**Background**

Householders and small trades need one ladder for jobs now done with several. They paint a ceiling from a low platform, change a lamp from a free-standing A-frame, reach a roof edge, and work at a gutter without leaning on it. The ladder travels in a family car and is kept in a cupboard or garden shed. We want a folding multi-purpose ladder for one person. The maker is a light-metal and sheet-metal works; it can't punch hollow sections from the inside.

**Goals**

- Set up as a straight leaning ladder, an A-frame, a low trestle, or a stand-off ladder whose climbing part stays at least 0.6 m from the wall at the top.
- Reach at least 3.1 m when straight; fold to 1.1 m or less, and stay shut when carried.
- Let one person change the shape. Each lock opens with one finger, at 30 N or less, and needs no holding while a section is swung. Anyone can see whether a joint is locked.

**Constraints**

- Load: 150 kg on any rung meant for standing, in every position, with nothing yielding. Leaning angle 65 to 75 degrees, either face to the wall. Floors may be wet, with friction down to 0.2.
- Mass: 16 kg or less.
- Base: at least 700 mm wide on the floor.
- EN 131: rungs evenly spaced at 250 to 300 mm, treads at least 20 mm deep, 280 mm clear between the stiles.
- No bare metal may touch floor or wall.
- Use in rain, storage in damp sheds, no regular servicing beyond grease.
- Volume: 30,000 a year. Works cost: 60 euros or less.

## Design

**What the hinges must carry**

1. **The trestle sets the hinge load.** Its feet stand 2.25 m apart, and the worst rung is 140 mm from the middle hinges. The far feet then carry 1,470 × 0.986 / 2.252 = 644 N. At friction 0.2 the middle pair sees 644 × 1.126 − 0.2 × 644 × 0.93 = 605 N m, and about 620 with the ladder's own weight. I size for 640 N m. A straight ladder at 65 degrees comes next, with about 510 N m.

**How many folds**

2. **Four sections of three rungs, at 280 mm pitch.** Pivots are 840 mm apart. Three sections would save a hinge pair, but they have no joint at mid-length for an even A-frame. With four rungs each, at the smallest pitch of 250 mm, they would also fold to about 1.12 m. Six sections need five hinge pairs instead of three, which works against the cost aim.

3. **A zigzag fold.** Each hinge pair faces the other way from the last. The outer pairs therefore fold the same way for the trestle, and the middle pair makes the A-frame. Each pivot lies 36 mm off the stile's centreline, 6 mm outside its face, so folded stiles lie flat, 12 mm apart.

**A light frame without welds**

4. **Stiles of extruded 6061-T6, 60 x 25 mm with 1.5 mm walls.** Beside the loaded rung a stile bears about 350 N m. Through the rivet holes its modulus is about 3,100 mm³: 350,000 / 3,100 = 113 MPa, against a yield of 240. Steel tube of the same outline with 1 mm walls would weigh 7.4 kg instead of 3.8 and break the mass limit. One profile serves all eight stiles, which saves a die.

5. **Rungs of 28 mm square 6063-T6 tube, 1.6 mm thick.** Taken as simply supported over 290 mm, a rung sees 1,470 × 290 / 4 / 1,165 = 91 MPa. The ends are expanded in both stile walls and flared outside. Welding would mean 720,000 joints a year and would soften the heat-treated alloy. The square hole stops the rung turning. The ninth rung is red and marks the standing limit. In the stand-off it is the topmost, with nothing above to hold, and in the A-frame the sixth is. The limits there are the sixth and, on either side of the A-frame, the fourth from the floor. Weatherproof labels on the stiles beside these rungs, on the face toward the climber, show each limit with a picture of its position.

6. **A cross bar for the wide base.** Making the whole ladder 700 mm wide would put about 205 MPa in these rungs, more than 6063-T6 can be relied on to bear. Instead, a 50 x 25 mm aluminium bar lies in slots at the foot of each end section. With soft feet it measures 780 mm.

**A lock that shows itself**

7. **A radial pawl in a notched disc.** Each hinge takes 320 N m. At 41 mm from the pivot that is 7.8 kN, shared by two discs and two fork shells, so the pawl works in double shear. A cross pin would have to move at least 9.8 mm sideways to leave both discs. Drawn inward from the forks' faces on both sides, it would leave at most 280 mm between the two pins, the bare limit, with no room for a knob. Drawn outward, its knob would stand out beyond the stiles, where it can catch.

8. **Tapered flanks, 2.5 degrees each.** They lead the pawl in. The angle is below that of greased steel's friction, about 5 degrees, so load can't drive the pawl out. The pawl enters the notch by 6.5 mm and lifts 3 mm clear of the rim.

9. **The red lever is the indicator.** Its jaws hold the pawl both ways, so it lies shut only when the pawl is home. On an unlocked hinge it stands open by at least 11 degrees. The spring gives 27 N at full lift: 27 × 32.5 / 74 = 12 N at the grip, plus friction.

10. **A sprung slider holds the pawl out.** The two levers of a pair are 315 mm apart and the section must be swung as well. When a pawl is lifted, a tooth springs under it, so the lever can be let go. The next notch locks by itself. A catch on the lever would have to be reset by hand.

11. **Four notches: 0, 73, 140 and 180 degrees of fold.** They give the straight ladder, trestle or stand-off, A-frame and stored pack. The stored notch is 2 degrees wider, which gives room to levers that face each other across the pack.

12. **Pressed shells in S500MC.** Flanged shells fill the stile's cavity; flat plates would need spacers. Forks are 2.28 mm thick and discs 3.04 mm. Common S355 would cost less, but by estimate its notch roots would start to yield at about 490 N m, against the 640 sized for, and the forks, loaded in the opening sense, at about 450, against the leaning ladder's 510.

**Meeting the wall softly**

13. **Nuts inside the stile.** A PA6-GF30 insert lines each bar slot, caps the stile and holds the locknut. The bolt's tip ends flush. The TPE feet have rounded soles, 60 mm wide, so they rest on a curve at every lean up to 25 degrees. The soles' corners, which meet the wall, are left solid.

**Making 30,000 a year**

- Stiles: extruded and sawn. Rung holes and slots are routed, hence their round corners; rivet holes are drilled.
- Rungs and bars: extruded and sawn. The red rung is powder coated before fitting.
- Hinge shells: blanked, pressed, trimmed, pierced and zinc plated. This asks for one thickness, sloped walls and round notch roots.
- Pawls and sliders: blanked from C45 and hardened. Only the pawl's nose is ground.
- Levers: C45 from a progressive die, hardened, with PP grips moulded on.
- Spring seats: blanked from S235.
- Bushes, pivot rivets and lever pins: cold headed in C10C.
- Inserts and feet: injection moulded with draft and cored lumps.
- Springs: coiled from spring steel.
- Bought: 48 semi-tubular rivets 6 x 28, four M6 x 60 button-head bolts, four locknuts, the limit labels, and a 25 mm polyester strap, 3.5 m long, with a cam buckle and rated for at least 1,000 N.

**Putting it together**

1. Push three rungs through two stiles; expand and flare their ends.
2. Stack each hinge: right fork shell, right disc shell, bush, slider and its spring, left disc shell, pawl with spring and seat, left fork shell.
3. Insert the pivot rivet and spin its tail over. Add the lever and its pin, and try the lock.
4. Slide the hinge shanks into the stiles and rivet them, section by section.
5. Drop the locknuts into the inserts, push these into the end stiles, lay in the bars and bolt them snug.
6. Press on the feet and try every position.
7. Stick on the limit labels and pack the strap with the ladder.

**Check against the brief**

- **150 kg without yielding: not yet shown.** By estimate the notch roots start to yield at about 490 × 500 / 355 = 690 N m, only 8% above the 640 sized for, even if both hinges of a pair share the load evenly, and the forks, loaded in the opening sense, at about 450 × 500 / 355 = 630, against 510. In S355 the trestle would be safe only from a floor friction of about 0.4, and the leaning ladder from about 70 degrees. Before release, the stress at the notch roots and the sharing must be worked out, and a hinge pressed from the stronger steel must be loaded to prove it. If the margin doesn't hold, the discs need thicker sheet. The shells' walls bend round an inner radius of one sheet thickness, about the least that this steel allows, so the press tools need a trial too.
- **Wet floor: missed when leaning without the strap.** With the load on the ninth rung, 2.4 m up a length of 3.4 m, 65 degrees takes a friction of 2.4 / 3.4 / tan 65° = 0.33. At 0.2 the feet slide out below about 74 degrees. The strap ties the lowest rung back to a fixed point at the wall. At 65 degrees it carries about 1,470 × (0.33 − 0.2) = 190 N; its hold has to be tested. Where the wall offers no fixed point the miss remains, and on a wet floor the ladder may lean only at 75 degrees, which takes 0.19, and not as a stand-off, which takes about 0.25 even there. The straight ladder is then within a degree of sliding, and this falls short of the brief's range, so the point stays open: the buyer must be asked whether a fixed point can be required. If not, the base needs another anchor.
- **Four positions: met.** The stand-off is about 0.9 m, against 0.6.
- **Reach and folded length: met,** 3.50 m (at least 3.1) and 0.96 m (at most 1.1).
- **Stays shut: met,** with 2 degrees of slack, about 30 mm at a section's end.
- **Release: not yet shown.** The spring takes 12 N of the 30 allowed; the friction of a pawl pinched by a section's weight has to be worked out, and the feel is to be tested.
- **Held open, and lock visible: met.** The tooth under a lifted pawl stands 2 mm over the rim, and an unlocked lever is at least 11 degrees open. A lever held up until the notch arrives stays open, and the section must be swung away and back.
- **Mass: met,** 14.9 kg, and about 15.1 kg with the strap; the limit is 16.
- **Base: met,** 780 mm where 700 is asked.
- **EN 131 sizes: met,** 280 mm pitch (250 to 300), 28 mm tread (at least 20), and 284 mm clear (at least 280) between the lever pins' heads, the narrowest place.
- **No bare metal on floor or wall: met.** At 75 degrees the feet reach 37.5 mm from the bar's middle toward the wall, and the inserts' hard plastic caps 33.6 mm. With soles 50 mm wide instead of 60 the feet would stand about 4 mm further in: the caps would touch the wall slightly before them, and the bolt heads would clear it by less than 1 mm.
- **Rain and damp:** aluminium and zinc plating; to be tested. The hinges are greased, not sealed.
- **Cost: not costed.** One stile profile and unwelded rungs serve it. The shells' steel, at a higher sheet price than S355, the strap and the labels work against it. Before release the works must price every piece and step against the 60 euros.

The tread under the feet runs on to 29 degrees of lean. If it ended at 22 degrees, the sole would rest just beside it at 25. One limit remains in use: with the middle hinges straight, the outer sections can't both fold flat, because their bars meet.

The strap and the labels come with the ladder and aren't drawn in the model that follows.

design.py (build123d, millimetres) builds the pieces and their assembly, and ends with product, the parts list, where each made piece names the folder of its shop programs. Its other words: bodies: what moves as one, the first standing still; joins: how the copies of a body hold; joints: a tree, each at 0 in the pose drawn; after: joints that move first; holds_by: the pair that keeps a setting, or hand, or load; lifted: off the floor for this move; stops: copies that meet at the end of a range; loops: pins that close a linkage; springs: their two ends; order: each copy with the way it comes from, and how far; show: about six seconds of the product at work; stands: false if it is held, hung or bolted down; mounted: what a wall, door or bench holds; set: formed after fitting; along: threaded on before the wire is fixed; window: a spring in windows of both bodies; carries: the load of its use; yearly: how many are made in a year; spec: the ratings, loads, sizes and flows of such a product.

FILE: design.py
"""Folding multi-purpose ladder, 4 x 3 rungs, set up as a wall stand-off.

Sections and hinges have x along the stile, y through its depth and z along the rungs.
A hinge has its origin at the pivot, its fork toward -x and its discs standing out toward +y.
"""
from math import asin, atan, cos, degrees, hypot, radians, sin, sqrt, tan

from build123d import *


LEAN = 17  # from upright
STAND_OFF = 73  # the top hinges are folded so far

# Sections
PITCH = 280
RUNGS_AT = (-PITCH, 0, PITCH)
WIDTH = 340
STILE_D, STILE_W, STILE_R = 60, 25, 3
WALL, BAR_WALL = 1.5, 1.5  # of stiles and bars
RIDGE_Y, RIDGE_R, RIDGE_H = 26, 0.9, 0.5  # along both edges of each wide face
STILE_Z = (WIDTH - STILE_W) / 2
PIVOT_X, PIVOT_Y = 1.5 * PITCH, 36  # from the middle of a section
STILE_GAP = 62  # from the pivot to the stile's end
STILE_TOP, STILE_FOOT = PIVOT_X - STILE_GAP, -457
RUNG, RUNG_R, RUNG_WALL = 28, 6, 1.6  # EN 131 asks for a tread of 20 or more
RUNG_HOLE, RUNG_HOLE_R = RUNG + 0.4, RUNG_R + 0.2
GROOVES, GROOVE_PITCH, GROOVE_W, GROOVE_H = 5, 3.5, 1.4, 0.4  # on each face
FLARE, FLARE_R, FLARE_H = 31, 10, 1.5  # flare and bead stand out along the flats, and hardly stretch the corners
BEAD, BEAD_R, BEAD_H = 30, 8.5, 2

# Stabiliser
BAR_L, BAR_H, BAR_D, BAR_R = 774, 50, 25, 2.5
BAR_X = -446
LINER = 2  # of the insert, between bar and stile
SLOT_W, SLOT_X, SLOT_R = BAR_D + 2 * LINER, BAR_X + BAR_H / 2 + LINER, 5
CAP_H, INSERT_H, INSERT_WALL = 9, 48, 2.5
PLUG_D, PLUG_W = STILE_D - 2 * WALL - 0.5, STILE_W - 2 * WALL - 0.4
CORE_D, CORE_W, CORE_Y, DRAFT = 10.5, PLUG_W - 2 * INSERT_WALL, (PLUG_D + BAR_D) / 4, 0.5
BOLT_D, BOLT_L, BOLT_HOLE = 6, STILE_D, 6.6  # ISO 7380 M6; a cross pin that ends flush, only run up snug
BOLT_X, BOLT_HEAD_D, BOLT_HEAD_H, KEY_AF = BAR_X - STILE_FOOT, 10.5, 3.3, 4
NUT_AF, NUT_Y, NUT_WALL = 10, 15.5, 2.2  # ISO 10511 M6; it lies in the insert, so that a leaning ladder meets the wall with its feet
FOOT_W, FOOT_WALL = 45, 3
SOLE_X, SOLE_W, SOLE_R = -44, 60, 50  # from the middle of the bar
TREADS, TREAD_SPAN = 9, 58  # the ladder stands on them, leaning or as an A-frame
POCKET_PITCH, CORE_PITCH = 13, 37  # the webs between pockets and cores stand over the floor
RIB_H, RIB_R, RIB_PITCH = 1, 1.6, 14  # the foot's ribs grip the bar

# Hinge shells
FORK_T, DISC_T = 2.28, 3.04
FACE_Z, RIM_Z, DISC_Z = 10.8, 7.5, 4.9  # outsides of the shanks, the fork's rim and the notched disc
SLOPE, SEAM = 35, 0.2  # trimming leaves the flanges 0.1 short of the middle, so they don't meet or bear the rivets' clamping
SHANK_L, SHANK_D, FORM_L, LEAD_IN = 122, 56.5, 140, 4
FRONT_Y, BACK_Y = -PIVOT_Y + SHANK_D / 2, -PIVOT_Y - SHANK_D / 2
FORK_R, CROWN_R, DIMPLE_R = 49, 30, 10  # the fork's rim is carried out past the slider's teeth to guard them
CROWN_ARC = (-40, 145)  # beyond these angles the crown runs into the shank
FORK_NECK, DISC_NECK = 19, 20  # slant of the back edges
STEP_R, THROAT_R = 54, 11
DISC_R, LUG_R = 44, 52.5
RIVET_D, RIVET_L, RIVET_HOLE = 6, 28, 6.1
RIVETS = [(x, -PIVOT_Y + y) for x in (73, 112) for y in (-19, 19)]
LIP_R, LIP_Z, RUN_OUT = 12, 6.2, (-73, -64)  # the fork's front flange runs out to a low lip before it turns
LIP_END = (-47, 12)  # the throat's edge is trimmed through here at 45 degrees
HEEL_Y = BACK_Y + 5  # the neck's edge meets the back flange
PIVOT_D, PIVOT_TAIL_D = 10, 8  # the rivet's shoulder bears on the right shell
PIVOT_HOLE, PIVOT_TAIL_HOLE = PIVOT_D + 0.1, PIVOT_TAIL_D + 0.1
PIVOT_HEAD_D, PIVOT_HEAD_H, SPUN_D, SPUN_H = 17.5, 6, 12, 3
BUSH_D, BUSH_HOLE, COLLAR_D = 14, 14.1, 18

# Lock; radii are from the pivot, along the pawl
PAWL_ANGLE = 210
FOLDED = 180
FOLDS = (0, STAND_OFF, 140, FOLDED)  # straight, stand-off or trestle, A-frame and stored, the last two
SLACKS = (0, 0, 0, 2)  # a stored hinge can open so far, which gives room to the levers that face each other across it
NOSE_R, STROKE = 37.5, 9.5
TAPER = 2.5  # of each flank of nose, notches and slots: it leads the pawl in, and load can't drive it out
NOTCH_PLAY = 0.15  # in notches and slots: the pawl seats on the lever's jaws before its taper can wedge
ROOT_AT, ROOT_R = 34.3, 4.2  # the round root of notches and slots
PAWL_T, PAWL_H, PAWL_W = 6.35, 16.5, 16.4
EAR_H, EAR_W = 8, 28
STEM_W, STEM_L = 7.8, 33
SEAT_R, SEAT_W, SEAT_T, TAB_W = 81, 16, 2.28, 6
SEAT_WINDOW = (PAWL_T + 0.4, STEM_W + 0.4)
SPRING_D, SPRING_WIRE, SPRING_FREE = 13, 1.1, 36
SPRING_L = SEAT_R - NOSE_R - PAWL_H

# Hold-off: a slider between the discs has a tooth in each notch, which stands over the rim
SLIDER_T, TOOTH_R, TOOTH_W = 3.42, 46, 8  # it fills the discs' gap but for 0.3, and a tooth bridges its notch
HUB_R, HUB_OFF = 24, 9.5  # the hub stands off toward the window
RAMP = 3  # at 45 degrees on both sides of a tooth, from under the rim to its top
SLIDER_SWING = 12.5  # either way, until a horn meets the discs' flanges
HORNS, HORN_W = ((63, -25.2), (60, -58.2)), 6  # reach and angle
WINDOW_R, WINDOW_ANGLE, WINDOW_L = 20, -42, 20  # in slider and discs
COIL_D, COIL_WIRE, COIL_FREE = 6.5, 0.6, 24  # the slider's spring

# Lever, about its pin
PIN_AT, PIN_D, TAIL_D = (-25, -52), 6, 4.5
PIN_HOLE, TAIL_HOLE = PIN_D + 0.2, TAIL_D + 0.1
PIN_HEAD_D, TAIL_HEAD_D, PIN_HEAD_H = 10, 7.5, 1.8
LEVER_T, LEVER_R, LEVER_Z, LEVER_TILT = 2.28, 3.5, FACE_Z + 0.35, 6
WEB_Y, WEB_X = -13, (-18, -4)
JAW_W, JAW_H = 9.2, 5.5  # round the pawl's ear
TONGUE_X, TONGUE_W, NECK_W = -75, 19, 14
KEY_D, KEYS_X = 4, (-35, -62)  # the grip runs through these holes
GRIP_X, GRIP_W, GRIP_T = (-76, -22), 25, 5.5
PAD_X, PAD_PITCH, PAD_L, PAD_W, PAD_H = -56, 9, 8, 2, 3.2  # two under the grip; their place is from the pivot

PAWL = Rot(0, 0, PAWL_ANGLE)
LEVER = Pos(*PIN_AT) * Rot(0, 0, LEVER_TILT)
LEVER_OUT = LEVER_Z + LEVER_T
PIN_Z = LEVER_OUT + 0.2
BUSH_Z, COLLAR_Z = RIM_Z - FORK_T, SLIDER_T / 2 + 0.1  # the collar keeps the discs from pinching the slider
TONGUE_Y = WEB_Y - LEVER_T / 2
NOTCHES = [Rot(0, 0, PAWL_ANGLE - fold) for fold in FOLDS]
WINDOW = Rot(0, 0, WINDOW_ANGLE) * Pos(WINDOW_R, 0)
NUT_SEAT = Plane((BOLT_X, NUT_Y, 0), x_dir=(0, 0, 1), z_dir=(0, 1, 0))
LEFT_MIDDLE = (Align.MIN, Align.CENTER)
STANDING = (Align.CENTER, Align.CENTER, Align.MIN)


def polar(r, angle):
    return r * cos(radians(angle)), r * sin(radians(angle))


def run_of(rise):
    """How far a pressed slope runs."""
    return rise * cos(radians(SLOPE)) / sin(radians(SLOPE))


def neck(r, slant, y):
    """A tangent under the disc: where it touches, and where it reaches y."""
    x0, y0 = polar(r, 270 + slant)
    return (x0, y0), (x0 + (y - y0) * cos(radians(slant)) / sin(radians(slant)), y)


def flank(r):
    """Half the width of the seated pawl at that radius."""
    return PAWL_T / 2 - (NOSE_R + EAR_H - r) * tan(radians(TAPER))


def bearing(r):
    """The angle between the normal to the pawl's slot and the line from its ear to the lever's pin, with the nose at that radius."""
    pin = (PAWL.inverse() * LEVER).position
    return degrees(atan((r + EAR_H / 2 - pin.X) / pin.Y))


# The seated pawl holds the slider aside, which squeezes its spring
ASIDE = degrees(atan(flank(NOSE_R) / NOSE_R) + asin(TOOTH_W / 2 / hypot(flank(NOSE_R), NOSE_R)))
COIL_L = WINDOW_L / 2 * (1 + 1 / cos(radians(ASIDE))) - (WINDOW_R + COIL_D / 2) * tan(radians(ASIDE))
COIL = WINDOW * Pos(0, WINDOW_L / 2) * Rot(90, 0, 0)
JAW = PAWL * Pos(NOSE_R + EAR_H / 2, 0) * Rot(0, 0, bearing(NOSE_R))
JAW_SEAT = EAR_H / 2 * cos(radians(bearing(NOSE_R))) - flank(NOSE_R) * sin(radians(bearing(NOSE_R)))  # the ear lies on the inner prong


def stile_section():
    with BuildSketch() as section:
        RectangleRounded(STILE_D, STILE_W, STILE_R)
        with GridLocations(2 * RIDGE_Y, STILE_W + 2 * (RIDGE_H - RIDGE_R), 2, 2):
            Circle(RIDGE_R)
        RectangleRounded(STILE_D - 2 * WALL, STILE_W - 2 * WALL, STILE_R - WALL, mode=Mode.SUBTRACT)
    return section.sketch


def stile(start, ends):
    with BuildPart() as part:
        with BuildSketch(Plane.YZ.offset(start)):
            add(stile_section())
        extrude(amount=STILE_TOP - start)
        with BuildSketch():
            with Locations(*[(x, 0) for x in RUNGS_AT]):
                RectangleRounded(RUNG_HOLE, RUNG_HOLE, RUNG_HOLE_R)
            with Locations(*rivet_holes(ends)):
                Circle(RIVET_HOLE / 2)
        extrude(amount=STILE_W, both=True, mode=Mode.SUBTRACT)
    return part.part


def rivet_holes(ends):
    return [(end * (PIVOT_X - x), y + PIVOT_Y) for end in ends for x, y in RIVETS]


def make_middle_stile():
    return stile(-STILE_TOP, (-1, 1))


def make_end_stile():
    with BuildPart() as part:
        add(stile(STILE_FOOT, (1,)))
        with BuildSketch():
            with Locations((STILE_FOOT, 0)):
                RectangleRounded(2 * (SLOT_X - STILE_FOOT), SLOT_W, SLOT_R)
        extrude(amount=STILE_W, both=True, mode=Mode.SUBTRACT)
        with Locations(Pos(BAR_X, 0) * Rot(90, 0, 0)):
            Cylinder(BOLT_HOLE / 2, 2 * STILE_D, mode=Mode.SUBTRACT)
    return part.part


def rung_section():
    with BuildSketch() as section:
        RectangleRounded(RUNG, RUNG, RUNG_R)
        RectangleRounded(RUNG - 2 * RUNG_WALL, RUNG - 2 * RUNG_WALL, RUNG_R - RUNG_WALL, mode=Mode.SUBTRACT)
        with PolarLocations(RUNG / 2, 4), GridLocations(0, GROOVE_PITCH, 1, GROOVES):
            Polygon((0, -GROOVE_W / 2), (0, GROOVE_W / 2), (-GROOVE_H, 0), align=None, mode=Mode.SUBTRACT)
    return section.sketch


def make_rung():
    """As set: expanded to fill both walls of each stile, swelled to a bead against the inner one, and flared over the outer."""
    inner, outer = WIDTH / 2 - STILE_W, WIDTH / 2
    rings = [(inner - 2 * BEAD_H, RUNG, RUNG_R), (inner - BEAD_H / 2, BEAD, BEAD_R), (inner, RUNG_HOLE, RUNG_HOLE_R), (outer, RUNG_HOLE, RUNG_HOLE_R)]
    with BuildPart() as part:
        extrude(rung_section(), amount=rings[0][0])
        for wall, mode in ((0, Mode.ADD), (RUNG_WALL, Mode.SUBTRACT)):
            for z, size, r in rings:
                with BuildSketch(Plane.XY.offset(z)):
                    RectangleRounded(size - 2 * wall, size - 2 * wall, r - wall)
            loft(ruled=True, mode=mode)
        with BuildSketch(Plane.XY.offset(outer)):
            RectangleRounded(FLARE, FLARE, FLARE_R)
            RectangleRounded(RUNG_HOLE - 2 * RUNG_WALL, RUNG_HOLE - 2 * RUNG_WALL, RUNG_HOLE_R - RUNG_WALL, mode=Mode.SUBTRACT)
        extrude(amount=FLARE_H)
        mirror(about=Plane.XY)
    return part.part


def make_bar():
    with BuildPart() as part:
        with BuildSketch():
            RectangleRounded(BAR_H, BAR_D, BAR_R)
            RectangleRounded(BAR_H - 2 * BAR_WALL, BAR_D - 2 * BAR_WALL, BAR_R - BAR_WALL, mode=Mode.SUBTRACT)
        extrude(amount=BAR_L / 2, both=True)
        with Locations(*[Pos(0, 0, z) * Rot(90, 0, 0) for z in (-STILE_Z, STILE_Z)]):
            Cylinder(BOLT_HOLE / 2, 2 * BAR_D, mode=Mode.SUBTRACT)
    return part.part


def bar_seat():
    top, half = SLOT_X - STILE_FOOT - LINER, BAR_D / 2 + 0.1
    with BuildSketch() as seat:
        Polygon((top, -half), (top, half), (top - BAR_H, half + 0.45), (top - BAR_H, -half - 0.45), align=None)
        fillet(seat.vertices().group_by(Axis.X)[-1], BAR_R)
    return seat.sketch


def nut_pocket():
    """It keeps the locknut from turning, and the stile's wall shuts it."""
    with BuildPart() as pocket:
        with BuildSketch(NUT_SEAT):
            RegularPolygon(NUT_AF / 2 + 0.1, 6, major_radius=False)
        extrude(amount=STILE_D, taper=-DRAFT)
    return pocket.part


def make_insert():
    """Caps the stile's end (x = 0), lines its slot and holds the locknut."""
    slot, core_l = SLOT_X - STILE_FOOT, INSERT_H + CAP_H
    with BuildPart() as part:
        with BuildSketch(Plane.YZ):  # liner
            Rectangle(SLOT_W - 0.3, STILE_W)
        extrude(amount=slot - 0.05, taper=DRAFT)
        fillet(part.faces().sort_by(Axis.X)[-1].edges().sort_by(SortBy.LENGTH)[:2], SLOT_R)
        with BuildSketch(Plane.YZ):  # plug
            RectangleRounded(PLUG_D, PLUG_W, STILE_R - WALL)
        extrude(amount=INSERT_H, taper=DRAFT)
        with BuildSketch(Plane.YZ):  # cap
            RectangleRounded(STILE_D, STILE_W, STILE_R)
        extrude(amount=-CAP_H, taper=DRAFT)
        fillet(part.faces().sort_by(Axis.X)[0].edges(), 2)
        extrude(bar_seat(), amount=STILE_W, both=True, mode=Mode.SUBTRACT)
        for x, y, depth in ((INSERT_WALL - CAP_H, -CORE_Y, core_l), (BOLT_X + NUT_WALL, CORE_Y, core_l), (BOLT_X - NUT_WALL, CORE_Y, -core_l)):
            with BuildSketch(Plane.YZ.offset(x)), Locations((y, 0)):  # cored legs, the nut's from both ends
                RectangleRounded(CORE_D, CORE_W, 1.5)
            extrude(amount=depth, taper=-DRAFT, mode=Mode.SUBTRACT)
        with BuildSketch(NUT_SEAT.offset(CORE_Y - NUT_Y)):  # sleeve round the nut
            RegularPolygon(NUT_AF / 2 + NUT_WALL, 6, major_radius=False)
        extrude(amount=CORE_D / 2 + 1, both=True)
        with BuildSketch(Plane.YZ.offset(slot + 0.5)):
            RectangleRounded(BAR_D, CORE_W, 1.5)
        extrude(amount=INSERT_H, taper=-DRAFT, mode=Mode.SUBTRACT)
        with Locations(Pos(BOLT_X, 0) * Rot(90, 0, 0)):
            Cylinder(BOLT_HOLE / 2, 2 * STILE_D, mode=Mode.SUBTRACT)
        add(nut_pocket(), mode=Mode.SUBTRACT)
    return part.part


def make_foot():
    """Its origin is the end of the bar; it is open toward +z."""
    top, waist, half = BAR_H / 2 + FOOT_WALL, -BAR_H / 2, BAR_D / 2 + FOOT_WALL
    with BuildPart() as part:
        with BuildSketch(Plane.XY.offset(FOOT_W - FOOT_WALL)) as outline:
            side = [(top, half), (waist + 2, half), (waist - 4, SOLE_W / 2), (SOLE_X - 1, SOLE_W / 2)]
            Polygon(*side, *[(x, -y) for x, y in reversed(side)], align=None)
            with Locations((SOLE_X + SOLE_R, 0)):
                Circle(SOLE_R, mode=Mode.INTERSECT)
            fillet(outline.vertices(), 3)
        extrude(amount=-FOOT_W, taper=DRAFT)
        fillet(part.faces().sort_by(Axis.Z)[0].edges(), 2)
        with BuildSketch():  # stretched by the bar
            RectangleRounded(BAR_H - 0.8, BAR_D - 0.8, BAR_R)
            with Locations((waist - 8.5, 0)), GridLocations(0, POCKET_PITCH, 1, 2):  # pockets
                RectangleRounded(10, 10, 2)
            with Locations((waist - 7.5, 0)), GridLocations(0, CORE_PITCH, 1, 2):
                Circle(3.3)
        extrude(amount=FOOT_W, taper=-DRAFT, mode=Mode.SUBTRACT)
        sunk = 2 * (RIB_R - RIB_H)
        with Locations(*GridLocations(RIB_PITCH, BAR_D + sunk, 3, 2), *GridLocations(BAR_H + sunk, RIB_PITCH, 2, 2)):
            Cone(RIB_R, RIB_R - 0.4, FOOT_W - 10, align=STANDING)
        with Locations((SOLE_X + SOLE_R, 0, -FOOT_WALL)), PolarLocations(SOLE_R, TREADS, 180 - TREAD_SPAN / 2, TREAD_SPAN, endpoint=True):
            Cone(1.7, 0.9, FOOT_W, align=STANDING, mode=Mode.SUBTRACT)  # tread
    return part.part


def soften(form, low, sheet):
    """Rounds the top and the root of each slope, then the edge of the walls."""
    for z, radius in ((FACE_Z, 2.6 * sheet), (low, 3)):
        slopes = form.faces().filter_by(lambda f: abs(f.normal_at().Z - cos(radians(SLOPE))) < 0.01)
        fillet(slopes.edges().filter_by(Plane.XY).filter_by_position(Axis.Z, z - 0.01, z + 0.01), radius)
    tops = form.faces().filter_by(lambda f: f.normal_at().Z > 0.1).edges()
    walls = form.faces().filter_by(lambda f: abs(f.normal_at().Z) < 0.01).edges()
    fillet([edge for edge in walls if edge in tops], 2 * sheet)


def fork_form():
    """The outside of a fork shell before it is trimmed: flanged shank, raised crown, dimple."""
    rise = FACE_Z - RIM_Z
    r = CROWN_R + run_of(rise)
    back, front = (Vector(polar(r, angle)) for angle in CROWN_ARC)
    end, rim, lip = -FORM_L, FORK_R + 20, LIP_R - STILE_GAP
    with BuildPart() as form:
        with BuildSketch(Plane.XY.offset(-5)) as plan:
            Polygon((end, BACK_Y), (rim, BACK_Y), (rim, rim), (lip, rim), (lip, FRONT_Y), (end, FRONT_Y), align=None)
            fillet(plan.vertices(), LIP_R)
        extrude(amount=FACE_Z + 5)
        with BuildPart(mode=Mode.INTERSECT):
            with BuildSketch(Plane.XY.offset(RIM_Z)):
                with BuildLine():
                    crown = ThreePointArc(back, (0, r), front)
                    blend = JernArc(front, crown % 1, THROAT_R, 90 - CROWN_ARC[1]) @ 1
                    Polyline(blend, blend - (200, 0), back + polar(250, CROWN_ARC[0] - 90), back)
                make_face()
            extrude(amount=rise, taper=90 - SLOPE)
            with Locations((0, 0, RIM_Z)):
                Box(600, 600, 20, align=(Align.CENTER, Align.CENTER, Align.MAX))
        with Locations((0, 0, RIM_Z)):
            Cone(DIMPLE_R, DIMPLE_R + run_of(rise), rise, align=STANDING, mode=Mode.SUBTRACT)
        soften(form, RIM_Z, FORK_T)
    return form.part


def fork_outline():
    touch, heel = neck(FORK_R, FORK_NECK, HEEL_Y)
    x, y = LIP_END
    with BuildSketch() as outline:
        Circle(FORK_R)
        Polygon(touch, (x + 20, y + 20), (x - 10, y - 10), (-SHANK_L, y - 10), (-SHANK_L, BACK_Y - 5), (heel[0], BACK_Y - 5), heel, align=None)
        for corner, radius in ((heel, 4), ((-FORK_R, 10), 8)):
            fillet(outline.vertices().sort_by_distance(corner)[0], radius)
    return outline.sketch


def notch(end, slack=0):
    """A notch or slot for the pawl, out to that radius, and wider by that angle."""
    spread = tan(radians(slack / 2))
    with BuildSketch() as gap:
        Polygon(*[(r, side * (flank(r) + NOTCH_PLAY / 2 + r * spread)) for r, side in ((ROOT_AT, -1), (end, -1), (end, 1), (ROOT_AT, 1))], align=None)
        fillet(gap.vertices().group_by(Axis.X)[-1], 3)
        with Locations((ROOT_AT, 0)):
            Circle(ROOT_R + ROOT_AT * spread)
    return gap.sketch


def fork_holes(pivot_hole):
    with BuildSketch() as holes:
        with Locations(PAWL):
            add(notch(NOSE_R + EAR_H + STROKE + 1.6))
        with Locations(PAWL * Pos(SEAT_R + SEAT_T / 2, 0)):
            Rectangle(SEAT_T + 0.2, TAB_W + 0.2)
        Circle(pivot_hole / 2)
        with Locations(PIN_AT):
            Circle(PIN_HOLE / 2)
        with Locations(*[(-x, y) for x, y in RIVETS]):
            Circle(RIVET_HOLE / 2)
    return holes.sketch


def disc_form():
    """The outside of a disc shell before it is trimmed: flanged shank, and a step down to the disc."""
    rise = FACE_Z - DISC_Z
    touch, heel = neck(LUG_R, -DISC_NECK, BACK_Y)
    throat = (sqrt(LUG_R**2 - FRONT_Y**2), FRONT_Y)
    with BuildPart() as form:
        with BuildSketch(Plane.XY.offset(-5)) as plan:
            with BuildLine():
                ThreePointArc(touch, (0, LUG_R), throat)
                Polyline(throat, (FORM_L, FRONT_Y), (FORM_L, BACK_Y), heel, touch)
            make_face()
            fillet(plan.vertices().filter_by(lambda v: v.X > 1), THROAT_R)
        extrude(amount=FACE_Z + 5)
        with Locations((0, 0, DISC_Z)):
            Cone(STEP_R, STEP_R + run_of(rise), rise, align=STANDING, mode=Mode.SUBTRACT)
        soften(form, DISC_Z, DISC_T)
    return form.part

def disc_outline():
    """Four notches, and a lug beyond the first and the last."""
    straight, folded = polar(70, PAWL_ANGLE), polar(70, PAWL_ANGLE - FOLDED)
    with BuildSketch() as outline:
        Circle(DISC_R)
        Polygon(folded, straight, (-LUG_R, BACK_Y - 5), (SHANK_L, BACK_Y - 5), (SHANK_L, LUG_R), align=None)
        for place, slack in zip(NOTCHES, SLACKS):
            with Locations(place * Rot(0, 0, slack / 2)):
                add(notch(LUG_R + 10, slack), mode=Mode.SUBTRACT)
    return outline.sketch


def disc_holes():
    """The window is narrower than the slider's spring, so that the two discs cage it."""
    with BuildSketch() as holes:
        Circle(BUSH_HOLE / 2)
        with Locations(*RIVETS):
            Circle(RIVET_HOLE / 2)
        with Locations(WINDOW):
            RectangleRounded(COIL_D - 0.7, WINDOW_L, 0.5)
    return holes.sketch


def pressed(form, outline, holes, sheet):
    with BuildPart() as part:
        add(form)
        offset(amount=-sheet, openings=part.faces().sort_by(Axis.Z)[0])
        extrude(outline, amount=FACE_Z + 1, dir=(0, 0, 1), mode=Mode.INTERSECT)
        split(bisect_by=Plane.XY.offset(SEAM / 2))
        with BuildSketch():
            add(holes)
            with Locations((0, -PIVOT_Y)), GridLocations(2 * SHANK_L, SHANK_D, 2, 2):  # lead-in to the stile
                RegularPolygon(LEAD_IN, 4)
        extrude(amount=FACE_Z + 1, mode=Mode.SUBTRACT)
    return part.part

def fork_shell(pivot_hole):
    (start, end), x = RUN_OUT, LIP_END[0]
    with BuildPart() as part:
        add(pressed(fork_form(), fork_outline(), fork_holes(pivot_hole), FORK_T))
        with BuildSketch(Plane.XZ):  # the front flange runs out
            Polygon((start, 0), (x, 0), (x, LIP_Z), (end, LIP_Z), align=None)
        extrude(amount=PIVOT_Y, both=True, mode=Mode.SUBTRACT)
    return part.part


def make_left_fork_shell():
    return fork_shell(PIVOT_HOLE)


def make_right_fork_shell():
    return mirror(fork_shell(PIVOT_TAIL_HOLE), Plane.XY)


def make_left_disc_shell():
    return pressed(disc_form(), disc_outline(), disc_holes(), DISC_T)


def make_right_disc_shell():
    return mirror(make_left_disc_shell(), Plane.XY)


def make_bush():
    """It spaces the fork's shells; the two discs turn on it, and the slider on its collar between them."""
    with BuildPart() as part:
        Cylinder(BUSH_D / 2, 2 * BUSH_Z)
        Cylinder(COLLAR_D / 2, 2 * COLLAR_Z)
        chamfer(part.edges().filter_by(GeomType.CIRCLE).group_by(SortBy.RADIUS)[-1], 0.4)
        Hole(PIVOT_HOLE / 2)
    return part.part


def make_pawl():
    """Its tapered nose is at x = 0. The ears run in the fork's slots, and the body between its shells."""
    with BuildPart() as part:
        with BuildSketch(Plane.XZ) as outline:
            Rectangle(EAR_H, EAR_W, align=LEFT_MIDDLE)
            Rectangle(PAWL_H, PAWL_W, align=LEFT_MIDDLE)
            Rectangle(PAWL_H + STEM_L, STEM_W, align=LEFT_MIDDLE)
            fillet(outline.vertices(), 0.5)
        extrude(amount=PAWL_T / 2, both=True)
        with BuildSketch():
            Polygon((0, flank(NOSE_R)), (EAR_H, PAWL_T / 2), (0, PAWL_T / 2), align=None)
            mirror(about=Plane.XZ)
        extrude(amount=EAR_W, both=True, mode=Mode.SUBTRACT)
    return part.part


def coil(d, wire, length):
    with BuildPart() as part:
        Cylinder(d / 2, length, align=STANDING)
        Hole(d / 2 - wire)
    return part.part


def make_spring():
    return coil(SPRING_D, SPRING_WIRE, SPRING_L)


def make_slider_spring():
    return coil(COIL_D, COIL_WIRE, COIL_L)


def make_slider():
    """A tooth springs under the lifted pawl and holds it out. Coming along the rim from either side, the pawl pushes it aside.

    If the hinge is swung on past the notch, a horn stops the slider and the tooth's ramp lifts the pawl over.
    """
    side = [(0, TOOTH_W / 2), (TOOTH_R - RAMP, TOOTH_W / 2), (TOOTH_R, TOOTH_W / 2 - RAMP)]
    with BuildPart() as part:
        with BuildSketch() as outline:
            with Locations(polar(HUB_OFF, WINDOW_ANGLE)):
                Circle(HUB_R)
            with Locations(*NOTCHES):
                Polygon(*[(x, -y) for x, y in side], *reversed(side), align=None)
            for reach, angle in HORNS:
                SlotCenterPoint(polar(reach / 2, angle), polar(reach, angle), HORN_W)
            fillet(outline.vertices().filter_by(lambda v: hypot(v.X, v.Y) < TOOTH_R + 1), 1.5)
            Circle(COLLAR_D / 2 + 0.1, mode=Mode.SUBTRACT)
            with Locations(WINDOW):
                RectangleRounded(COIL_D + 4, WINDOW_L, 0.5, mode=Mode.SUBTRACT)
        extrude(amount=SLIDER_T / 2, both=True)
    return part.part


def make_spring_seat():
    """Its tabs, along y, stand in the fork's shells; its window guides the pawl's stem."""
    with BuildPart() as part:
        with BuildSketch() as outline:
            Rectangle(SEAT_W, 2 * (FACE_Z - FORK_T) - 0.1)
            Rectangle(TAB_W, 2 * FACE_Z - 0.1)
            fillet(outline.vertices().filter_by(lambda v: abs(v.X) > TAB_W), 2)
            Rectangle(*SEAT_WINDOW, mode=Mode.SUBTRACT)
        extrude(amount=SEAT_T)
    return part.part


def lever_arm():
    """A cheek of the lever. Its jaw holds the pawl's ear, so that the lever lies shut only while the hinge is locked."""
    half = JAW_W / 2
    jaw = ((-half - 8, 10), (-half - 6, -JAW_H), (-JAW_SEAT, -JAW_H), (-JAW_SEAT, JAW_H), (half, JAW_H), (half, -JAW_H), (half + 4.5, -JAW_H), (half + 5, 10), (half, 16))
    tip = [(LEVER.inverse() * JAW * Pos(x, y)).position for x, y in jaw]
    (rear, front), low = WEB_X, WEB_Y - LEVER_T
    with BuildSketch() as arm:
        Polygon((rear, low), (front, low), (front, -6.4), (8, -6.4), *tip, (rear, -6), align=None)
        fillet(arm.vertices().filter_by(lambda v: v.Y > WEB_Y), 2)
    return arm.sketch


def lever_tongue():
    """Its neck leaves the web between the bends."""
    with BuildSketch() as tongue:
        with Locations((TONGUE_X, 0)):
            RectangleRounded(GRIP_X[1] - 3 - TONGUE_X, TONGUE_W, 2, align=LEFT_MIDDLE)
            Rectangle(WEB_X[0] - TONGUE_X, NECK_W, align=LEFT_MIDDLE)
    return tongue.sketch


def make_lever():
    with BuildPart() as part:
        with BuildSketch(Plane.YZ):  # channel
            with Locations((WEB_Y - LEVER_T, 0)):
                RectangleRounded(80, 2 * LEVER_OUT, LEVER_R + LEVER_T, align=LEFT_MIDDLE)
            with Locations((WEB_Y, 0)):
                RectangleRounded(80, 2 * LEVER_Z, LEVER_R, align=LEFT_MIDDLE, mode=Mode.SUBTRACT)
        extrude(amount=30, both=True)
        extrude(lever_arm(), amount=LEVER_OUT, both=True, mode=Mode.INTERSECT)
        with BuildSketch(Plane.XZ.offset(-WEB_Y)):
            add(lever_tongue())
            with Locations(*[(x, 0) for x in KEYS_X]):
                Circle(KEY_D / 2, mode=Mode.SUBTRACT)
        extrude(amount=LEVER_T)
        Cylinder(PIN_HOLE / 2, 30, align=STANDING, mode=Mode.SUBTRACT)
        Cylinder(TAIL_HOLE / 2, 30, mode=Mode.SUBTRACT)
    return part.part


def make_grip():
    """Moulded over the lever's tongue, with a bead for the fingertip. Its pads stop the shut lever on the fork's back flange."""
    with BuildPart() as part:
        with Locations((sum(GRIP_X) / 2, TONGUE_Y, 0)):
            Box(GRIP_X[1] - GRIP_X[0], GRIP_T, GRIP_W)
        with Locations((GRIP_X[0] + 2, TONGUE_Y, 0)):
            Cylinder(GRIP_T / 2 + 0.7, GRIP_W)
        fillet(part.edges().filter_by(Plane.XY).filter_by(lambda e: e.center().X < GRIP_X[1] - 1), 1.5)
        with BuildSketch(LEVER.inverse() * Pos(PAD_X, BACK_Y) * Rot(90, 0, 0)):
            with GridLocations(0, PAD_PITCH, 1, 2):
                RectangleRounded(PAD_L, PAD_W, 0.5)
        extrude(amount=PAD_H, taper=-2 * LEVER_TILT)
        add(make_lever(), mode=Mode.SUBTRACT)
    return part.part


def make_lever_pin():
    """A shoulder rivet, as set on the lever's far cheek."""
    with BuildPart() as part:
        with Locations((0, 0, -LEVER_Z)):
            Cylinder(PIN_D / 2, PIN_Z + LEVER_Z, align=STANDING)
        Cylinder(TAIL_D / 2, 2 * LEVER_OUT)
        for z, d in ((PIN_Z, PIN_HEAD_D), (-LEVER_OUT - PIN_HEAD_H, TAIL_HEAD_D)):
            with Locations((0, 0, z)):
                Cylinder(d / 2, PIN_HEAD_H, align=STANDING)
        fillet(part.edges().group_by(Axis.Z)[0] + part.edges().group_by(Axis.Z)[-1], 1)
    return part.part


def make_pivot_rivet():
    """A shoulder rivet, as set: only its small tail is spun over, so that neither its shank nor the bush swells."""
    head, spun = (PIVOT_HEAD_D / 2, RIM_Z), (SPUN_D / 2, -RIM_Z)
    top, bottom = (0, RIM_Z + PIVOT_HEAD_H), (0, -RIM_Z - SPUN_H)
    with BuildPart() as part:
        with BuildSketch(Plane.XZ):
            with BuildLine():
                Polyline(head, (PIVOT_D / 2, RIM_Z), (PIVOT_D / 2, -BUSH_Z), (PIVOT_TAIL_D / 2, -BUSH_Z), (PIVOT_TAIL_D / 2, -RIM_Z), spun)
                TangentArc(top, head, tangent=(1, 0))
                TangentArc(bottom, spun, tangent=(1, 0))
                Line(top, bottom)
            make_face()
        revolve()
    return part.part


def make_shank_rivet():
    """Semi-tubular, DIN 6791, as set: only its hollow end is rolled over, so its shank isn't upset between the shells."""
    with BuildPart() as part:
        Cylinder(RIVET_D, 2.4, align=STANDING)
        with Locations((0, 0, -STILE_W)):
            Cylinder(RIVET_D / 2, STILE_W, align=STANDING)
        with Locations((0, 0, -STILE_W - 1)):
            Cylinder(0.75 * RIVET_D, 1, align=STANDING)
            Cylinder(0.35 * RIVET_D, 4, align=STANDING, mode=Mode.SUBTRACT)
        fillet(part.edges().group_by(Axis.Z)[0], 0.8)
        fillet(part.edges().group_by(Axis.Z)[-1], 2)
    return part.part


def make_bolt():
    with BuildPart() as part:
        Cylinder(BOLT_HEAD_D / 2, BOLT_HEAD_H, align=STANDING)
        fillet(part.edges().group_by(Axis.Z)[-1], 2.8)
        with BuildSketch(Plane.XY.offset(BOLT_HEAD_H)):
            RegularPolygon(KEY_AF / 2, 6, major_radius=False)
        extrude(amount=-2.1, mode=Mode.SUBTRACT)
        with BuildSketch():
            Circle(BOLT_D / 2)
        extrude(amount=-BOLT_L)
    return part.part


def make_locknut():
    with BuildPart() as part:
        with BuildSketch():
            RegularPolygon(NUT_AF / 2, 6, major_radius=False)
        extrude(amount=5.2)
        Cylinder(4.5, 7, align=STANDING)
        Hole(BOLT_D / 2)
    return part.part


# Places. Each section is turned over from the last, so that the ladder folds in a zigzag.
HINGE = Pos(PIVOT_X, PIVOT_Y)
NEXT = Pos(2 * PIVOT_X, 0) * Rot(180, 0, 0)
FLOOR = Pos(0, 0, SOLE_R) * Rot(0, LEAN, 0) * Location(Plane((0, 0, 0), (0, 0, 1), (0, 1, 0)))
FIRST = FLOOR * Pos(-(BAR_X + SOLE_X + SOLE_R), 0)
SECOND = FIRST * NEXT
THIRD = SECOND * NEXT
TOP_DISC = THIRD * HINGE * Rot(0, 180, 0)
TOP_FORK = TOP_DISC * Rot(0, 0, -STAND_OFF)
FOURTH = TOP_FORK * HINGE.inverse()
SECTIONS = (FIRST, SECOND, THIRD, FOURTH)


def pairs(*places):
    return [place * Pos(0, 0, z) for place in places for z in (-STILE_Z, STILE_Z)]


FORKS = pairs(FIRST * HINGE, SECOND * HINGE, TOP_FORK)
DISCS = pairs(FIRST * HINGE, SECOND * HINGE, TOP_DISC)
RUNGS = [section * Pos(x, 0) for section in SECTIONS for x in RUNGS_AT]
BARS = [section * Pos(BAR_X, 0) for section in (FIRST, FOURTH)]
BOLTS = [place * Rot(90, 0, 0) for place in pairs(*BARS)]
RED = 8  # the ninth rung marks the standing limit

if __name__ == "__main__":
    end_stile, middle_stile, rung, bar = make_end_stile(), make_middle_stile(), make_rung(), make_bar()
    insert, foot, bolt, locknut = make_insert(), make_foot(), make_bolt(), make_locknut()
    left_fork, right_fork = make_left_fork_shell(), make_right_fork_shell()
    left_disc, right_disc = make_left_disc_shell(), make_right_disc_shell()
    bush, pawl, spring, seat = make_bush(), make_pawl(), make_spring(), make_spring_seat()
    lever, grip, pin = make_lever(), make_grip(), make_lever_pin()
    slider, slider_spring = make_slider(), make_slider_spring()
    pivot, rivet = make_pivot_rivet(), make_shank_rivet()
    assembly = Compound(children=[
        *[place * end_stile for place in pairs(FIRST, FOURTH)],  # End stile
        *[place * middle_stile for place in pairs(SECOND, THIRD)],  # Middle stile
        *[place * rung for place in RUNGS[:RED] + RUNGS[RED + 1:]],  # Rung
        RUNGS[RED] * rung,  # Red rung-1
        *[place * bar for place in BARS],  # Bar
        *[place * Pos(STILE_FOOT, 0) * insert for place in pairs(FIRST, FOURTH)],  # Insert
        *[place * Rot(turn, 0, 0) * Pos(0, 0, -BAR_L / 2) * foot for place in BARS for turn in (0, 180)],  # Foot
        *[place * Pos(0, 0, STILE_D / 2) * bolt for place in BOLTS],  # Bolt
        *[place * Rot(180, 0, 90) * Pos(0, 0, NUT_Y) * locknut for place in BOLTS],  # Locknut
        *[place * left_fork for place in FORKS],  # Left fork shell
        *[place * right_fork for place in FORKS],  # Right fork shell
        *[place * left_disc for place in DISCS],  # Left disc shell
        *[place * right_disc for place in DISCS],  # Right disc shell
        *[place * Rot(0, 0, ASIDE) * slider for place in DISCS],  # Slider
        *[place * COIL * slider_spring for place in DISCS],  # Slider spring
        *[place * bush for place in FORKS],  # Bush
        *[place * pivot for place in FORKS],  # Pivot rivet
        *[place * PAWL * Pos(NOSE_R, 0) * pawl for place in FORKS],  # Pawl
        *[place * PAWL * Pos(NOSE_R + PAWL_H, 0) * Rot(0, 90, 0) * spring for place in FORKS],  # Spring
        *[place * PAWL * Location(Plane.YZ.offset(SEAT_R)) * seat for place in FORKS],  # Spring seat
        *[place * LEVER * lever for place in FORKS],  # Lever
        *[place * LEVER * grip for place in FORKS],  # Grip
        *[place * LEVER * pin for place in FORKS],  # Lever pin
        *[place * Pos(-x, y, STILE_W / 2) * rivet for place in FORKS for x, y in RIVETS],  # Shank rivet
        *[place * Pos(x, y, STILE_W / 2) * rivet for place in DISCS for x, y in RIVETS],  # Shank rivet
    ])


# The product. Hinges are numbered 1 to 6 from the floor up, in pairs.
def copies(piece, *numbers):
    return [f"{piece}-{n}" for n in numbers]


def at(place, x=0, y=0):
    return list((place * Pos(x, y)).position)


def way(place, x=0, y=0, z=0):
    return list((place * Pos(x, y, z)).position - place.position)


def put(names, place, travel, **direction):
    return {"put": names, "from": way(place, **direction), "travel": travel}


def made(name, material, finish, **words):
    return {name: {"folder": name.lower().replace(" ", "_"), "material": material, "finish": finish, **words}}


def fork_rivets(*hinges):
    return [f"Shank rivet-{4 * n - k}" for n in hinges for k in range(4)]


def disc_rivets(*hinges):
    return fork_rivets(*[n + 6 for n in hinges])


def fork_pieces(*hinges):
    kinds = ("Left fork shell", "Right fork shell", "Bush", "Pivot rivet", "Spring", "Spring seat")
    return [name for kind in kinds for name in copies(kind, *hinges)] + fork_rivets(*hinges)


def disc_pieces(*hinges):
    return copies("Left disc shell", *hinges) + copies("Right disc shell", *hinges) + copies("Slider spring", *hinges) + disc_rivets(*hinges)


def base_pieces(bar):
    kinds = ("Insert", "Foot", "Bolt", "Locknut")
    return [f"Bar-{bar}"] + [name for kind in kinds for name in copies(kind, 2 * bar - 1, 2 * bar)]


def section_steps(k):
    return [{"put": STILE_NAMES[k]}, put(RUNG_NAMES[k], SECTIONS[k], WIDTH + 20, z=1)]


def hinge_steps(n):
    fork = FORKS[n - 1]
    return [
        {"group": f"lock {n}", "steps": [
            {"put": [f"Pawl-{n}"]},
            put([f"Spring-{n}"], fork * PAWL, 40, x=1),
            put([f"Spring seat-{n}"], fork * PAWL, 20, x=1)]},
        {"group": f"handle {n}", "steps": [{"put": [f"Lever-{n}"]}, put([f"Grip-{n}"], fork * LEVER, 60, x=-1)]},
        {"group": f"hinge {n}", "steps": [
            {"put": [f"Right fork shell-{n}"]},
            *[put([name], fork, 40, z=1) for name in (
                f"Right disc shell-{n}", f"Bush-{n}", f"Slider-{n}", f"Slider spring-{n}", f"Left disc shell-{n}",
                f"@lock {n}", f"Left fork shell-{n}", f"Pivot rivet-{n}")],
            put([f"@handle {n}"], fork * JAW, 90, y=1),
            put([f"Lever pin-{n}"], fork, 40, z=1)]}]


def joint_steps(k):
    """Hinges into section k, and the next section onto them."""
    hinges = (2 * k + 1, 2 * k + 2)
    below, above = (disc_rivets, fork_rivets) if k == 2 else (fork_rivets, disc_rivets)
    return [
        *hinge_steps(hinges[0]), *hinge_steps(hinges[1]),
        *[put([f"@hinge {n}"], SECTIONS[k], 80, x=1) for n in hinges],
        put(below(*hinges), SECTIONS[k], 40, z=1),
        {"group": f"frame {k + 2}", "steps": section_steps(k + 1)},
        put([f"@frame {k + 2}"], SECTIONS[k + 1], 80, x=-1 if k == 2 else 1),
        put(above(*hinges), SECTIONS[k], 40, z=1)]


def base_steps(bar):
    place, ends = BARS[bar - 1], (2 * bar - 1, 2 * bar)
    return [
        *[{"group": f"insert {n}", "steps": [{"put": [f"Insert-{n}"]}, put([f"Locknut-{n}"], place, 20, y=1)]} for n in ends],
        *[put([f"@insert {n}"], place, 70, x=-1) for n in ends],
        put([f"Bar-{bar}"], place, 70, x=-1),
        put(copies("Bolt", *ends), place, 80, y=-1),
        put([f"Foot-{ends[0]}"], place, 60, z=-1),
        put([f"Foot-{ends[1]}"], place, 60, z=1)]


def both(joint, pair, angle):
    return {f"{joint} {n}": angle for n in (2 * pair - 1, 2 * pair)}


STILE_NAMES = [copies("End stile", 1, 2), copies("Middle stile", 1, 2), copies("Middle stile", 3, 4), copies("End stile", 3, 4)]
RUNG_NAMES = [copies("Rung", 1, 2, 3), copies("Rung", 4, 5, 6), copies("Rung", 7, 8) + ["Red rung-1"], copies("Rung", 9, 10, 11)]
HINGES = ((1, "lower hinge", 1, 0), (2, "middle hinge", -1, 0), (3, "top hinge", 1, STAND_OFF))
HINGE_MOMENT = 640
FORK_ON = {1: 1, 2: 1, 3: 2, 4: 2, 5: 4, 6: 4}  # the section that carries each hinge's fork
DISC_ON = {1: 2, 2: 2, 3: 3, 4: 3, 5: 3, 6: 3}
# The lever, with its pawl fully lifted, resting on a tooth, and riding on the rim
LEVER_SWING, PROPPED, RIDING = (bearing(r) - bearing(NOSE_R) for r in (NOSE_R + STROKE, TOOTH_R + 0.1, DISC_R + 0.1))
STILE_ALLOY, ALLOY, RED_PLASTIC = "aluminium 6061-T6", "aluminium 6063-T6", "#c8102e plastic"
STEEL = "cold-forming steel S500MC"

product = {
    "name": "Folding multi-purpose ladder, 4 x 3 rungs",
    "yearly": 30000,
    "pieces": {
        **made("End stile", STILE_ALLOY, "aluminium"),
        **made("Middle stile", STILE_ALLOY, "aluminium"),
        **made("Rung", ALLOY, "aluminium", set=True),
        **made("Red rung", ALLOY, "#c8102e paint", set=True),
        **made("Bar", ALLOY, "aluminium"),
        **made("Insert", "PA6-GF30", RED_PLASTIC),
        **made("Foot", "TPE", RED_PLASTIC),
        **made("Left fork shell", STEEL, "zinc steel"),
        **made("Right fork shell", STEEL, "zinc steel"),
        **made("Left disc shell", STEEL, "zinc steel"),
        **made("Right disc shell", STEEL, "zinc steel"),
        **made("Bush", "cold-heading steel C10C", "zinc steel"),
        **made("Pawl", "steel C45", "zinc steel"),
        **made("Spring", "spring steel", "zinc steel"),  # zinc flake
        **made("Slider", "steel C45", "zinc steel"),
        **made("Slider spring", "spring steel", "zinc steel"),  # zinc flake
        **made("Spring seat", "mild steel S235", "zinc steel"),
        **made("Lever", "steel C45", "zinc steel"),
        **made("Grip", "PP", RED_PLASTIC),
        **made("Lever pin", "cold-heading steel C10C", "zinc steel", set=True),
        **made("Pivot rivet", "cold-heading steel C10C", "zinc steel", set=True),
        "Shank rivet": {"bought": f"semi-tubular rivet DIN 6791 {RIVET_D} x {RIVET_L}", "material": "steel", "finish": "zinc steel", "set": True},
        "Bolt": {"bought": f"ISO7380 M{BOLT_D}x{BOLT_L}", "finish": "zinc steel"},
        "Locknut": {"bought": f"ISO10511 M{BOLT_D}"},
    },
    "bodies": {
        "section 1": STILE_NAMES[0] + RUNG_NAMES[0] + base_pieces(1) + fork_pieces(1, 2),
        "section 2": STILE_NAMES[1] + RUNG_NAMES[1] + disc_pieces(1, 2) + fork_pieces(3, 4),
        "section 3": STILE_NAMES[2] + RUNG_NAMES[2] + disc_pieces(3, 4, 5, 6),
        "section 4": STILE_NAMES[3] + RUNG_NAMES[3] + base_pieces(2) + fork_pieces(5, 6),
        **{f"lever {n}": [f"Lever-{n}", f"Grip-{n}", f"Lever pin-{n}"] for n in FORK_ON},
        **{f"pawl {n}": [f"Pawl-{n}"] for n in FORK_ON},
        **{f"slider {n}": [f"Slider-{n}"] for n in DISC_ON},
    },
    "joins": [
        *[[rung, stile, "stake"] for rungs, stiles in zip(RUNG_NAMES, STILE_NAMES) for rung in rungs for stile in stiles],
        *[[f"Foot-{n}", f"Bar-{(n + 1) // 2}", "press"] for n in (1, 2, 3, 4)],
        *[[f"Grip-{n}", f"Lever-{n}", "overmould"] for n in FORK_ON],
        *[[f"Lever pin-{n}", f"Lever-{n}", "stake"] for n in FORK_ON],
        *[[f"Pivot rivet-{n}", f"Right fork shell-{n}", "stake"] for n in FORK_ON],
    ],

    "joints": [
        # Both pawls of a pair hold, each in two discs. A lifted pawl rests on the slider, so its lever can be let go.
        # To store the ladder, the middle hinge is folded first, while its levers are open to the hand
        *[{"name": name, "type": "hinge", "on": f"section {k}", "moves": f"section {k + 1}", "at": at(FORKS[2 * k - 1]),
           "axis": [0, side, 0], "range": [-fold, FOLDED - fold], "after": both("lever", k, LEVER_SWING), "lifted": True,
           "holds_by": [f"Pawl-{2 * k}", f"Left disc shell-{2 * k}"]}
          for k, name, side, fold in HINGES],
        *[{"name": f"lever {n}", "type": "hinge", "on": f"section {k}", "moves": f"lever {n}", "at": at(FORKS[n - 1] * LEVER),
           "axis": way(FORKS[n - 1], z=1), "range": [0, LEVER_SWING], "holds_by": "hand"} for n, k in FORK_ON.items()],
        *[{"name": f"pawl {n}", "type": "slide", "on": f"section {k}", "moves": f"pawl {n}", "at": at(FORKS[n - 1] * PAWL, NOSE_R),
           "axis": way(FORKS[n - 1] * PAWL, x=1), "range": [0, STROKE]} for n, k in FORK_ON.items()],
        *[{"name": f"slider {n}", "type": "hinge", "on": f"section {k}", "moves": f"slider {n}", "at": at(DISCS[n - 1]),
           "axis": way(DISCS[n - 1], z=1), "range": [-SLIDER_SWING - ASIDE, SLIDER_SWING - ASIDE],
           "after": {f"lever {n}": LEVER_SWING}} for n, k in DISC_ON.items()],
    ],

    "stops": [  # the lugs of all four discs of a pair meet their pawls
        *[{"joint": name, "at": end - fold, "between": [f"Pawl-{2 * k}", f"Left disc shell-{2 * k}"]}
          for k, name, side, fold in HINGES for end in (0, FOLDED)],
        *[{"joint": f"slider {n}", "at": side * SLIDER_SWING - ASIDE, "between": [f"Slider-{n}", f"Left disc shell-{n}"]}
          for n in DISC_ON for side in (-1, 1)],
        *[{"joint": f"pawl {n}", "at": STROKE, "between": [f"Pawl-{n}", f"Left fork shell-{n}"]} for n in FORK_ON],
        *[{"joint": f"lever {n}", "at": 0, "between": [f"Grip-{n}", f"Left fork shell-{n}"]} for n in FORK_ON],
    ],
    "loops": [{"type": "slot", "between": [f"lever {n}", f"pawl {n}"], "at": at(FORKS[n - 1] * JAW),
               "axis": way(FORKS[n - 1], z=1), "along": way(FORKS[n - 1] * JAW, y=1)} for n in FORK_ON],
    "springs": [
        *[{"copy": f"Spring-{n}", "from": [f"pawl {n}", at(FORKS[n - 1] * PAWL, NOSE_R + PAWL_H)],
           "to": [f"section {k}", at(FORKS[n - 1] * PAWL, SEAT_R)]} for n, k in FORK_ON.items()],
        *[{"copy": f"Slider spring-{n}", "from": [f"section {k}", at(DISCS[n - 1] * COIL)],
           "to": [f"slider {n}", at(DISCS[n - 1] * COIL * Pos(0, 0, COIL_L))], "window": True} for n, k in DISC_ON.items()],
    ],
    "order": [*section_steps(0), *joint_steps(0), *joint_steps(1), *joint_steps(2), *base_steps(1), *base_steps(2)],
    "show": [
        {"move": both("lever", 1, LEVER_SWING), "seconds": 0.7},
        {"move": both("slider", 1, -ASIDE), "seconds": 0.2},  # the teeth spring under the pawls
        {"move": both("lever", 1, PROPPED), "seconds": 0.3},  # let go, the levers stay open
        # Early in the swing the pawls drop onto the rims, and at its end they push the next teeth aside
        {"move": {"lower hinge": STAND_OFF, **both("lever", 1, RIDING), **both("slider", 1, -2 * ASIDE)}, "seconds": 4.5},
        {"move": both("lever", 1, 0), "seconds": 0.3},  # the springs drive them home
    ],
    "carries": [{"on": ["Rung-6"], "newtons": 1470}],
    "spec": {"size": [None, BAR_L + 2 * FOOT_WALL, None], "grams": 14900,
             "work": [{"drive": "lever 1", "by": "finger", "out": "pawl 1", "travel": STROKE}],
             # The locked pawls hold this moment; it never turns a hinge
             "loads": [{"joint": name, "newton_metres": HINGE_MOMENT} for k, name, side, fold in HINGES]},
    "stands": False,
    "mounted": copies("Foot", 1, 2, 3, 4),
}
